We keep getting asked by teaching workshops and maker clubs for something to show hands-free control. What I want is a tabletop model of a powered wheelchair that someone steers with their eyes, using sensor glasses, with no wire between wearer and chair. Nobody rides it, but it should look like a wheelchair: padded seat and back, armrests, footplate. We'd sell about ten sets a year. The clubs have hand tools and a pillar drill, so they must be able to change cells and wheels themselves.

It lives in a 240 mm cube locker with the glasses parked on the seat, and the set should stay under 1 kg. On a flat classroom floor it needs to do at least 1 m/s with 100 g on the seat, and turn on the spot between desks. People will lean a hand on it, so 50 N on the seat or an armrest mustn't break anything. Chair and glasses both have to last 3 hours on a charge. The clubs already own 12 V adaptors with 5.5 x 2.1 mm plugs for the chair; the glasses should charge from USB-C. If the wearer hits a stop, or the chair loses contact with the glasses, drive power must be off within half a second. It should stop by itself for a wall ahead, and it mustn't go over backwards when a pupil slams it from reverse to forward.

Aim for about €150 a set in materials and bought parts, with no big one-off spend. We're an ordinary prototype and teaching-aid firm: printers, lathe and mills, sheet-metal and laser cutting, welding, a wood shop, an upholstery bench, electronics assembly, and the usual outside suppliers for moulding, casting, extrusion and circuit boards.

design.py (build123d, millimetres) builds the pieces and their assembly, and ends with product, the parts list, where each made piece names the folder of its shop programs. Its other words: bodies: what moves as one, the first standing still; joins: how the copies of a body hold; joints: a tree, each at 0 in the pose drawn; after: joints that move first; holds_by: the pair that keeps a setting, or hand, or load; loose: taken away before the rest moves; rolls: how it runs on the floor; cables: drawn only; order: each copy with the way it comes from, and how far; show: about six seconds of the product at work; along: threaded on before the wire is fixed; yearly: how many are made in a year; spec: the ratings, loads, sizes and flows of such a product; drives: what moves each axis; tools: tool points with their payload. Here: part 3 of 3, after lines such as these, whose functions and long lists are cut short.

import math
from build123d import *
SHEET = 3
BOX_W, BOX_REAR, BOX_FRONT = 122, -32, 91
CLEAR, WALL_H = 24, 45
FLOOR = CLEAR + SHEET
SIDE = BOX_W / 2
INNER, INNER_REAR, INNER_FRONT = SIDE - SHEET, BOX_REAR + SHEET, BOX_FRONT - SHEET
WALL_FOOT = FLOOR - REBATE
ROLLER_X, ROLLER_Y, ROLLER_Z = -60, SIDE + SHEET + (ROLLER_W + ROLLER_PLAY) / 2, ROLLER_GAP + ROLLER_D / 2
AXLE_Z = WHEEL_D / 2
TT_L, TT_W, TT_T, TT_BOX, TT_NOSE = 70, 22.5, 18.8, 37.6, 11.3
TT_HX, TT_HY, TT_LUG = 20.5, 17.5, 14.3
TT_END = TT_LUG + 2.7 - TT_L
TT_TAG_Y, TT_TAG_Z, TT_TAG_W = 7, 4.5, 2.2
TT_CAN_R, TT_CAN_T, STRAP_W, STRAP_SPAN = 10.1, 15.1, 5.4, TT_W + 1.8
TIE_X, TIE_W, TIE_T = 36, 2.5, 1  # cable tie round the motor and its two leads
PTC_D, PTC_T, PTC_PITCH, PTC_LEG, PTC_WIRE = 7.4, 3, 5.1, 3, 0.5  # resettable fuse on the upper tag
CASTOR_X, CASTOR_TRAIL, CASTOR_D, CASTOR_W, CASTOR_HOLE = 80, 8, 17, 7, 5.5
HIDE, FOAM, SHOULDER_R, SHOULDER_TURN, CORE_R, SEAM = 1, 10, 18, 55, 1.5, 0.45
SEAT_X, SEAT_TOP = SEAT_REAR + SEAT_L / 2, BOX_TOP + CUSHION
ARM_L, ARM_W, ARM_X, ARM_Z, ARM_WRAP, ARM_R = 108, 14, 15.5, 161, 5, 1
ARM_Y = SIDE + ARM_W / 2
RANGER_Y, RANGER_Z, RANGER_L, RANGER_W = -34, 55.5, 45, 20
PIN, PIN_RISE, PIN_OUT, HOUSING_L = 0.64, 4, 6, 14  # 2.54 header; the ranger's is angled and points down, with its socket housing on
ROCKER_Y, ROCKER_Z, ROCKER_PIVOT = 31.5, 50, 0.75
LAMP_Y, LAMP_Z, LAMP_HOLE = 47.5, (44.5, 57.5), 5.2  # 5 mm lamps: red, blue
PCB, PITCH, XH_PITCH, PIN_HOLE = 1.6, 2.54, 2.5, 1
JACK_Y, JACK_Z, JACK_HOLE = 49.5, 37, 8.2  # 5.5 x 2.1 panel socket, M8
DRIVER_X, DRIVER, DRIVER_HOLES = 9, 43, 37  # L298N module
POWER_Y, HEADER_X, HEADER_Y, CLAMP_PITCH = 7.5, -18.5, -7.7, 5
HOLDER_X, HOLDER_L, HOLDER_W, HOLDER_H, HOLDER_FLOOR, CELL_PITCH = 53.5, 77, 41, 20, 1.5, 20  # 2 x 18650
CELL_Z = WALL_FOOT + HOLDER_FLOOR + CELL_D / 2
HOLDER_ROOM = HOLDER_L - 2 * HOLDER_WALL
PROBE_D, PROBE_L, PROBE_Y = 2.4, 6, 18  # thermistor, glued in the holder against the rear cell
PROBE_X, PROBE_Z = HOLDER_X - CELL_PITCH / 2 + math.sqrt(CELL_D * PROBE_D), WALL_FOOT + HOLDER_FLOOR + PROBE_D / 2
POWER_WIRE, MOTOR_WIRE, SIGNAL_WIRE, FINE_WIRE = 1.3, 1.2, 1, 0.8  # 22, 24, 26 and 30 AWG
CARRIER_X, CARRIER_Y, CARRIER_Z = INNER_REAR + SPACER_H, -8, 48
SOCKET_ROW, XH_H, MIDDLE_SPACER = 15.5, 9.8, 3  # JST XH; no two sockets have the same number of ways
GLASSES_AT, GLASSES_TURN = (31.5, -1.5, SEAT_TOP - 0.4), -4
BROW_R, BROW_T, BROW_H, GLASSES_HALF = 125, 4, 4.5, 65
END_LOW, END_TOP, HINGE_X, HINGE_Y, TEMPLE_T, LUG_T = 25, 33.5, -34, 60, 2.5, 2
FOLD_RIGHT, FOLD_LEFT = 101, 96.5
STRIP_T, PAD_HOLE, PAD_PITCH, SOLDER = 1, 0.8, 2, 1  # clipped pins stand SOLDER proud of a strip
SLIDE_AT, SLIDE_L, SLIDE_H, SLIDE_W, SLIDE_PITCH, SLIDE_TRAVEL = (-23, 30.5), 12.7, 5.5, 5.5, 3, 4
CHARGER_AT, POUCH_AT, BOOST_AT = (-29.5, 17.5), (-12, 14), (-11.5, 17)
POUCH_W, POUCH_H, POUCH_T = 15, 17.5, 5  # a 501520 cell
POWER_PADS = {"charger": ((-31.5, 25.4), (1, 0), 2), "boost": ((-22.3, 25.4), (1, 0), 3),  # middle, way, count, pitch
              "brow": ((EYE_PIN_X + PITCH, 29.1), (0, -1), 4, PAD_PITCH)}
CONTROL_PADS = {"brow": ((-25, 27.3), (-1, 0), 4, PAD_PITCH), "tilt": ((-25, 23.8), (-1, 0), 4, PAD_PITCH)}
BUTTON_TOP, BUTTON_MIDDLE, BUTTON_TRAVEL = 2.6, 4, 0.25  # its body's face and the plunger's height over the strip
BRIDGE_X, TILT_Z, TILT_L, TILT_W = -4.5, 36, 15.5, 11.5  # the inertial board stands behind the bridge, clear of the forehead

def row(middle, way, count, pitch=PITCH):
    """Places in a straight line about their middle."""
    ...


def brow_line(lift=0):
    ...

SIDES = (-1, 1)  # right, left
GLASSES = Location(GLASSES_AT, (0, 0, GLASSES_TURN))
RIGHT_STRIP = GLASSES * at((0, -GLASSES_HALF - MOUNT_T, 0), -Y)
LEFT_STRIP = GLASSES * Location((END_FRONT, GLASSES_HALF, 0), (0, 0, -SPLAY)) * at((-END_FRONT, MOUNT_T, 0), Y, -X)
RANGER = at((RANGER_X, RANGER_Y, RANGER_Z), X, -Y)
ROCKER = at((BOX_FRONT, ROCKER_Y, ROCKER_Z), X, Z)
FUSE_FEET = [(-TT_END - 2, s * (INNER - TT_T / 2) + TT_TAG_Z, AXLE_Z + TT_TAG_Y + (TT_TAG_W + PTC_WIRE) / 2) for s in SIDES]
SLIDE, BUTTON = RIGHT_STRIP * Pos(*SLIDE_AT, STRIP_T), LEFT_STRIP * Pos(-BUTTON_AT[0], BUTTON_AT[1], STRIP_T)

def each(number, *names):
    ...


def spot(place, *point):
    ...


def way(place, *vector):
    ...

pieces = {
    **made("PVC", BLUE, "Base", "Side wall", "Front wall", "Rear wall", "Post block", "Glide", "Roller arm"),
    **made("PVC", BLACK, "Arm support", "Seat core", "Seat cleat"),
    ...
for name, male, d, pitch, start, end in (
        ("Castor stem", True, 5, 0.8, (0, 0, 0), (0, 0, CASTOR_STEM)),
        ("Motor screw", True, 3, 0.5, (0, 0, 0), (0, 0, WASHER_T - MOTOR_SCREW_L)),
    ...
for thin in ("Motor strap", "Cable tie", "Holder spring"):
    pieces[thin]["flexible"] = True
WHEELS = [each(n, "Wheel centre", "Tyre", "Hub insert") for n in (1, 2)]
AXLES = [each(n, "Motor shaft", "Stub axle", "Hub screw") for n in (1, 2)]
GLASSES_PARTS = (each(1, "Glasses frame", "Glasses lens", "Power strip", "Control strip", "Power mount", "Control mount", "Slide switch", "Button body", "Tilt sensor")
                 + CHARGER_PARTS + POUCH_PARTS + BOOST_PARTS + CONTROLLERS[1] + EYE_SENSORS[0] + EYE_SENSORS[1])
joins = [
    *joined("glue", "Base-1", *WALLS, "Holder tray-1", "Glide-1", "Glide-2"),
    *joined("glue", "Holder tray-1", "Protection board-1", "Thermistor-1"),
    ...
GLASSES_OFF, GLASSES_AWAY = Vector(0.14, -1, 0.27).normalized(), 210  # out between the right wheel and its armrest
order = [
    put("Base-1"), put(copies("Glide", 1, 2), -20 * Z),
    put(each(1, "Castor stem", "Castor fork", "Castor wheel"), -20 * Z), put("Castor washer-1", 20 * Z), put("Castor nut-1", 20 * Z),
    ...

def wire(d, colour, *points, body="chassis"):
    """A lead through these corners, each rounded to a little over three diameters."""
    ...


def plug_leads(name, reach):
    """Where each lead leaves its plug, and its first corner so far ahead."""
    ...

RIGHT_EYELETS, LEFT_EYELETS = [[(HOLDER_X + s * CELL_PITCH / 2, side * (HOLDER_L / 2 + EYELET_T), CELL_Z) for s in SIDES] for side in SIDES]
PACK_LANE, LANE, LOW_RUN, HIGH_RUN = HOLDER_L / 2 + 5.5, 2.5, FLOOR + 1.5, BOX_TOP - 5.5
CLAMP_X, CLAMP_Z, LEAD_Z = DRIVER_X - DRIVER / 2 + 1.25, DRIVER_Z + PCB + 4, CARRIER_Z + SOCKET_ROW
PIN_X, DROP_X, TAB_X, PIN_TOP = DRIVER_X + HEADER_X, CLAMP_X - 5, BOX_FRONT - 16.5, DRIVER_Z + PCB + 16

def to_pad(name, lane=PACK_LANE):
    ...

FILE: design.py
def pack_leads():
    """The cells' own wiring, the two cores to the carrier board, and the thermistor's pair."""
    (minus, plus), (link, middle) = LEFT_EYELETS, RIGHT_EYELETS
    pack, ground, probe = plug_leads("pack", 11.5)
    far, front = PACK_LANE + LANE, INNER_FRONT - 1.2
    leads = [wire(POWER_WIRE, "red", plus, (plus[0], PACK_LANE, CELL_Z), *to_pad("B+")),
             wire(POWER_WIRE, "black", minus, (minus[0], PACK_LANE, CELL_Z), *to_pad("B-")),
             wire(POWER_WIRE, "black", link, *[(x, -PACK_LANE, CELL_Z) for x, _, _ in RIGHT_EYELETS], middle),
             wire(SIGNAL_WIRE, "white", middle, (middle[0] + 5, -far, CELL_Z), (front, -far, LOW_RUN), (front, PACK_LANE, LOW_RUN), *to_pad("BM"))]
    for lead, colour, pad, lane in ((pack, "red", "P+", PACK_LANE), (ground, "black", "P-", far)):
        x, y, _ = lead[1]
        leads.append(wire(POWER_WIRE, colour, *lead, (x, y, LOW_RUN), (TT_HX, lane, LOW_RUN), *to_pad(pad, lane)))
    for (start, corner), k in ((ground, -1), (probe, 1)):
        x, y, top = PROBE_X + k * FINE_WIRE / 2, HOLDER_ROOM / 2 - 4 + k * FINE_WIRE, WALL_FOOT + HOLDER_H + 2
        leads.append(wire(FINE_WIRE, "black", start, (corner[0] + 4, *corner[1:]), (TT_HX, y - 6, top + 2), (HOLDER_X - CELL_PITCH, y, top),
                          (x, y, top), (x, y, PROBE_Z), (x, PROBE_Y + PROBE_L, PROBE_Z)))
    return leads


def jack_leads():
    return [wire(POWER_WIRE, colour, *lead, (lead[1][0], y, JACK_Z), (BOX_REAR + 13, y, JACK_Z))
            for lead, colour, y in ((plug_leads("jack", 7.5)[0], "red", JACK_Y + 2), (plug_leads("jack", 5)[1], "black", JACK_Y - 2))]


def driver_leads():
    """Six cores drop onto the header; logic supply, ground and motor supply go on to the terminal."""
    leads = plug_leads("driver", PIN_X - CARRIER_X - PCB - XH_H)
    return [*[wire(SIGNAL_WIRE, colour, *lead, (PIN_X, y, PIN_TOP + 3), (PIN_X, y, PIN_TOP))
              for lead, colour, (y, _) in zip(leads, ("brown", "orange", "yellow", "green", "blue", "purple"), row((HEADER_Y, 0), (1, 0), 6))],
            *[wire(POWER_WIRE, colour, *lead, (PIN_X, y, PIN_TOP + 5), (DROP_X, y, PIN_TOP - 4), (DROP_X, y, CLAMP_Z), (CLAMP_X, y, CLAMP_Z))
              for lead, colour, (y, _) in zip(leads[6:], ("white", "black", "red"), row((POWER_Y, 0), (1, 0), 3, CLAMP_PITCH))]]


def panel_leads():
    """To the rocker's two tabs, and to the red and the blue lamp."""
    leads, legs = plug_leads("panel", 44), [y for y, _ in row((LAMP_Y, 0), (1, 0), 2)]
    return [*[wire(POWER_WIRE, "red", *lead, (TAB_X - 10, ROCKER_Y, z), (TAB_X, ROCKER_Y, z)) for lead, z in zip(leads, (ROCKER_Z, ROCKER_Z + 5))],
            *[wire(SIGNAL_WIRE, colour, *lead, (x, y, top), (x, y, z), (INNER_FRONT - 5, y, z))
              for cores, colours, x, top, z in zip((leads[2:4], leads[4:]), (("orange", "brown"), ("blue", "black")), (72, 76), (LEAD_Z - 2, HIGH_RUN), LAMP_Z)
              for lead, colour, y in zip(cores, colours, legs)]]


def ranger_leads():
    """They leave the housing downward, and turn up again between it and the cell holder."""
    leads, rise_x, aside = [], HOLDER_X + HOLDER_W / 2 + 1.3, -5.5
    for lead, colour, (across, _) in zip(plug_leads("ranger", 6), ("red", "yellow", "green", "black"), row((0, 0), (-1, 0), 4)):
        x, y, z = spot(RANGER, across, RANGER_W / 2 + HOUSING_L, -PCB - PIN_RISE)
        leads.append(wire(SIGNAL_WIRE, colour, *lead, (0, lead[1][1], HIGH_RUN), (rise_x, y + aside, HIGH_RUN), (rise_x, y + aside, FLOOR + 1),
                          (x, y, FLOOR + 1), (x, y, z)))
    return leads


def motor_leads(s, foot):
    """Both run along the motor's strap and under the cable tie: red to the fuse's upper leg, black round to the lower tag."""
    mouth, middle, clear = s * (DRIVER / 2 - 1.25), s * (INNER - TT_T / 2), s * (DRIVER / 2 + 10)
    first, second = [DRIVER_X - 2 + k * CLAMP_PITCH / 2 for k in (-1, 1)]
    over, under = [AXLE_Z + up * (STRAP_SPAN + MOTOR_WIRE) / 2 for up in (1, -1)]
    leg, tag, back = (foot[1], foot[2] + PTC_PITCH), (middle - TT_TAG_Z, AXLE_Z - TT_TAG_Y), 5 - TT_END
    return [wire(MOTOR_WIRE, "red", (first, mouth, CLAMP_Z), (first, clear, CLAMP_Z), (first, clear, over + 0.5), (TIE_X - 12, middle, over),
                 (TIE_X + 4, middle, over), (foot[0] - 3, *leg), (foot[0], *leg)),
            wire(MOTOR_WIRE, "black", (second, mouth, CLAMP_Z), (second, clear, CLAMP_Z - 0.5), (TIE_X - 8, middle, under), (TIE_X + 8, middle, under),
                 (back, middle + 1, under - 1.5), (back, *tag), (-TT_END, *tag))]


def head_wire(d, colour, *points):
    return wire(d, colour, *points, body="glasses")


def right_face(x, z, out=0):
    """A place over the power strip."""
    return spot(RIGHT_STRIP, x, z, STRIP_T + out)


def left_face(x, z, out=0):
    return spot(LEFT_STRIP, -x, z, STRIP_T + out)


def jumper(colour, start, end, out):
    """A loop between two pads on the right of the glasses, each given as x, z and its height over the strip."""
    return head_wire(SIGNAL_WIRE, colour, right_face(*start), right_face(*start[:2], out), right_face(*end[:2], out), right_face(*end))


def behind_brow(tier, gap, first):
    """The run along the brow bar, glued every 20 mm, from y = first toward the left hinge; it steps out round the tilt sensor."""
    places = [(BROW_R - BROW_T - gap - (abs(y) < TILT_L) * PCB, y, z) for y, z in brow_line(BROW_H - 1 - tier * SIGNAL_WIRE) if first <= y < 50]
    return [spot(GLASSES, math.sqrt(radius**2 - y**2) - BROW_R, y, z) for radius, y, z in places]


def over_hinge(pad, z, out, early):
    """Over the frame's left end piece, and down to a pad on the control strip's outer face."""
    return [spot(GLASSES, pad[0], HINGE_Y - early, z), left_face(pad[0], z, out), left_face(*pad, out), left_face(*pad)]


CHARGER_PADS, BOOST_PADS, BROW_PADS = (row(*POWER_PADS[name]) for name in ("charger", "boost", "brow"))
CHARGER_EDGE, POUCH_TABS, LOOP_TOP = CHARGER_AT[0] + 7.5, (POUCH_AT[0] - POUCH_W / 2 + 0.8, POUCH_AT[1] + POUCH_H / 2 + 1.2), END_TOP + 2.8
RED_LOOP = [(*POUCH_TABS, 3), (-25, 23.5, 6), (-30.5, 19.5, 6), (-30.5, 13.5, 6), (-25, 11, 6), (CHARGER_EDGE, 16, 5), (CHARGER_EDGE, 16, 1)]

# Supply rails and what hangs on them
# Pack, 7.4 V 3 A: two cells in series > protection board > three-way plug > 4 A fuse in its holder on the carrier board > rocker (six-way plug).
# Charging, 10 to 15 V: jack > two-way plug > reverse diode > the carrier's 8.4 V 1 A charger, which reads the thermistor on the rear cell > fuse > pack.
# Motor supply, 7.4 V: rocker > the carrier's cut-off transistor > nine-way plug > driver. A timer holds the transistor on for 0.2 s after each pulse
#   of the controller, which pulses only while run commands arrive: stop button, lost link, hung program and reset all cut the drives.
#   The program keeps a stop until the button has been let go, held for 3 s and let go again.
# Motors, 6 V after the bridge, 0.34 A running, 1.5 A at stall, each behind a 0.5 A resettable fuse: right on channel A, left on B. No brakes or encoders.
# 5 V, 0.15 A, from the carrier's regulator: controller 80 mA, ranger 15 mA (four-way plug), the driver's logic 36 mA (its own regulator's jumper is off),
#   lamps 4 mA each (six-way plug). The nine-way plug also takes the direction lines and the two enables, which are pulled low.
# Glasses, 3.7 V, 0.4 A while the radio sends and 0.6 A allowed: pouch cell, with its thermistor's lead > charger > slide switch (forward is on) > boost converter.
# Glasses, 5 V: four brow wires to the control strip, whose controller feeds tilt sensor and, by a transistor, both eye sensors at 3.3 V.
#   Controller with its radio asleep 15 mA, ten short messages a second 6 mA, eye sensors lit a tenth of the time 3 mA, tilt sensor 0.5 mA: 39 mA from the cell.
# On a charge the glasses run 120 / 39 = 3.1 hours, and the chair 0.8 * 3500 / 830 = 3.4 with aged cells.
cables = [
    *pack_leads(), *jack_leads(), *driver_leads(), *panel_leads(), *ranger_leads(),
    *[lead for s, foot in zip(SIDES, FUSE_FEET) for lead in motor_leads(s, foot)],
    head_wire(SIGNAL_WIRE, "red", *[right_face(*p) for p in RED_LOOP]),
    *[head_wire(FINE_WIRE, colour, *[right_face(*p) for p in ((*POUCH_TABS, start), (-22, 23, out), (x, z, out), (x, z, 1))])
      for colour, start, out, x, z in (("black", 2, 4.5, CHARGER_EDGE, 13), ("white", 1, 3.6, CHARGER_EDGE - 1.5, 18.5))],
    *[jumper(colour, (x, z, 0), (x + 8, z - 3.5, 1), 4.5) for (x, z), colour in zip(CHARGER_PADS, ("blue", "black"))],
    *[jumper(colour, (*pad, 0), (*end, POUCH_T + 1), 9.5)
      for pad, end, colour in zip(BOOST_PADS, row((BOOST_AT[0] - 4.4, BOOST_AT[1] - 0.5), (0, 1), 3), ("blue", "green", "purple"))],
    *[head_wire(FINE_WIRE, colour, right_face(x, z), right_face(x, z, 3 + k), right_face(x - 3 - k, LOOP_TOP, 3 + k), spot(GLASSES, -18 - k, -52, LOOP_TOP),
                *behind_brow(k, 1.6, -43), *over_hinge(end, LOOP_TOP - 1.5, 3, 4))
      for k, ((x, z), end, colour) in enumerate(zip(BROW_PADS, row(*CONTROL_PADS["brow"]), ("green", "blue", "purple", "black")))],
    *[head_wire(FINE_WIRE, "black", spot(GLASSES, BRIDGE_X - PCB / 2, TILT_L / 2, z), *behind_brow(k, 0.6, 20), *over_hinge(end, LOOP_TOP - 0.5, 4, 8))
      for k, ((_, z), end) in enumerate(zip(row((0, TILT_Z + 1), (0, -1), 4, PAD_PITCH), row(*CONTROL_PADS["tilt"])))],
]

product = {
    "name": "Eye-controlled model wheelchair",
    "yearly": 10,
    "pieces": pieces,
    "bodies": {"chassis": [], "right wheel": WHEELS[0] + AXLES[0], "left wheel": WHEELS[1] + AXLES[1],
               "castor fork": ["Castor fork-1"], "castor wheel": ["Castor wheel-1"], "right heel roller": ["Heel roller-1"], "left heel roller": ["Heel roller-2"],
               "rocker": ["Rocker-1"], "glasses": GLASSES_PARTS, "right temple": ["Right temple-1"], "left temple": ["Left temple-1"],
               "slide lever": ["Slide lever-1"], "button": ["Button-1"]},
    "joins": joins,
    "joints": [
        {"name": "right wheel", "type": "hinge", "on": "chassis", "moves": "right wheel", "at": [0, -SIDE, AXLE_Z], "axis": [0, 1, 0]},
        {"name": "left wheel", "type": "hinge", "on": "chassis", "moves": "left wheel", "at": [0, SIDE, AXLE_Z], "axis": [0, 1, 0]},
        {"name": "castor swivel", "type": "hinge", "on": "chassis", "moves": "castor fork", "at": [CASTOR_X, 0, CLEAR - 4], "axis": [0, 0, 1]},
        {"name": "castor wheel", "type": "hinge", "on": "castor fork", "moves": "castor wheel", "at": [CASTOR_X - CASTOR_TRAIL, 0, CASTOR_D / 2],
         "axis": [0, 1, 0]},
        *[{"name": f"{name} heel roller", "type": "hinge", "on": "chassis", "moves": f"{name} heel roller", "at": [ROLLER_X, y, ROLLER_Z],
           "axis": [0, 1, 0]} for name, y in (("right", -ROLLER_Y), ("left", ROLLER_Y))],
        {"name": "rocker", "type": "hinge", "on": "chassis", "moves": "rocker", "at": spot(ROCKER, 0, 0, ROCKER_PIVOT), "axis": way(ROCKER, 0, 1, 0),
         "range": [0, 22], "holds_by": ["Rocker-1", "Rocker housing-1"]},
        {"name": "glasses", "type": "slide", "on": "chassis", "moves": "glasses", "at": GLASSES_AT, "axis": GLASSES_OFF,
         "range": [0, GLASSES_AWAY], "loose": True},
        {"name": "left temple", "type": "hinge", "on": "glasses", "moves": "left temple", "at": spot(GLASSES, HINGE_X, HINGE_Y, END_LOW), "axis": [0, 0, -1],
         "range": [0, FOLD_LEFT], "holds_by": ["Left temple-1", "Glasses frame-1"]},
        {"name": "right temple", "type": "hinge", "on": "glasses", "moves": "right temple", "at": spot(GLASSES, HINGE_X, -HINGE_Y, END_LOW), "axis": [0, 0, 1],
         "range": [0, FOLD_RIGHT], "after": {"left temple": FOLD_LEFT}, "holds_by": ["Right temple-1", "Glasses frame-1"]},
        {"name": "slide switch", "type": "slide", "on": "glasses", "moves": "slide lever", "at": spot(SLIDE, 0, SLIDE_H / 2, SLIDE_W / 2),
         "axis": way(SLIDE, 1, 0, 0), "range": [0, SLIDE_TRAVEL], "holds_by": ["Slide lever-1", "Slide switch-1"]},
        {"name": "stop button", "type": "slide", "on": "glasses", "moves": "button", "at": spot(BUTTON, 0, BUTTON_TOP, BUTTON_MIDDLE),
         "axis": [0, 0, -1], "range": [0, BUTTON_TRAVEL], "holds_by": ["Button-1", "Button body-1"]},
    ],
    "drives": [{"joint": f"{name} wheel", "by": each(n, "Gearbox", "Motor shaft"), "rated": 0.02, "peak": 0.08, "speed": 1800, "brake": False}
               for n, name in ((1, "right"), (2, "left"))],
    "tools": [{"on": "Seat cover-1", "at": [SEAT_X, 0, SEAT_TOP], "payload_kg": 0.1}],
    "rolls": {"along": [1, 0, 0], "wheels": [["right wheel", "Tyre-1"], ["left wheel", "Tyre-2"], ["castor wheel", "Castor wheel-1"]]},
    "cables": cables,
    "order": order,
    "show": [
        {"move": {"slide switch": SLIDE_TRAVEL}, "seconds": 0.3}, {"light": True, "seconds": 0.3},
        {"move": {"roll": 320}, "seconds": 2.2},
        {"move": {"castor swivel": 180}, "seconds": 0.4}, {"move": {"roll": 0}, "seconds": 2.2},
        {"move": {"stop button": BUTTON_TRAVEL, "castor swivel": 0}, "seconds": 0.4}, {"move": {"stop button": 0}, "seconds": 0.2},
    ],
    "spec": {
        "grams": 920,
        "volts": 7.4, "run_hours": 3, "size": [212, 210, 209],
        "loads": [{"on": "Seat cover-1", "newtons": 50, "way": [0, 0, -1], "at": [SEAT_X - 20, 0, SEAT_TOP]},  # a hand that leans on the model
                  {"on": "Arm cover-1", "newtons": 50, "way": [0, 0, -1], "at": [ARM_X, -ARM_Y, ARM_Z + SHEET + 2 * HIDE]}],
    },
}
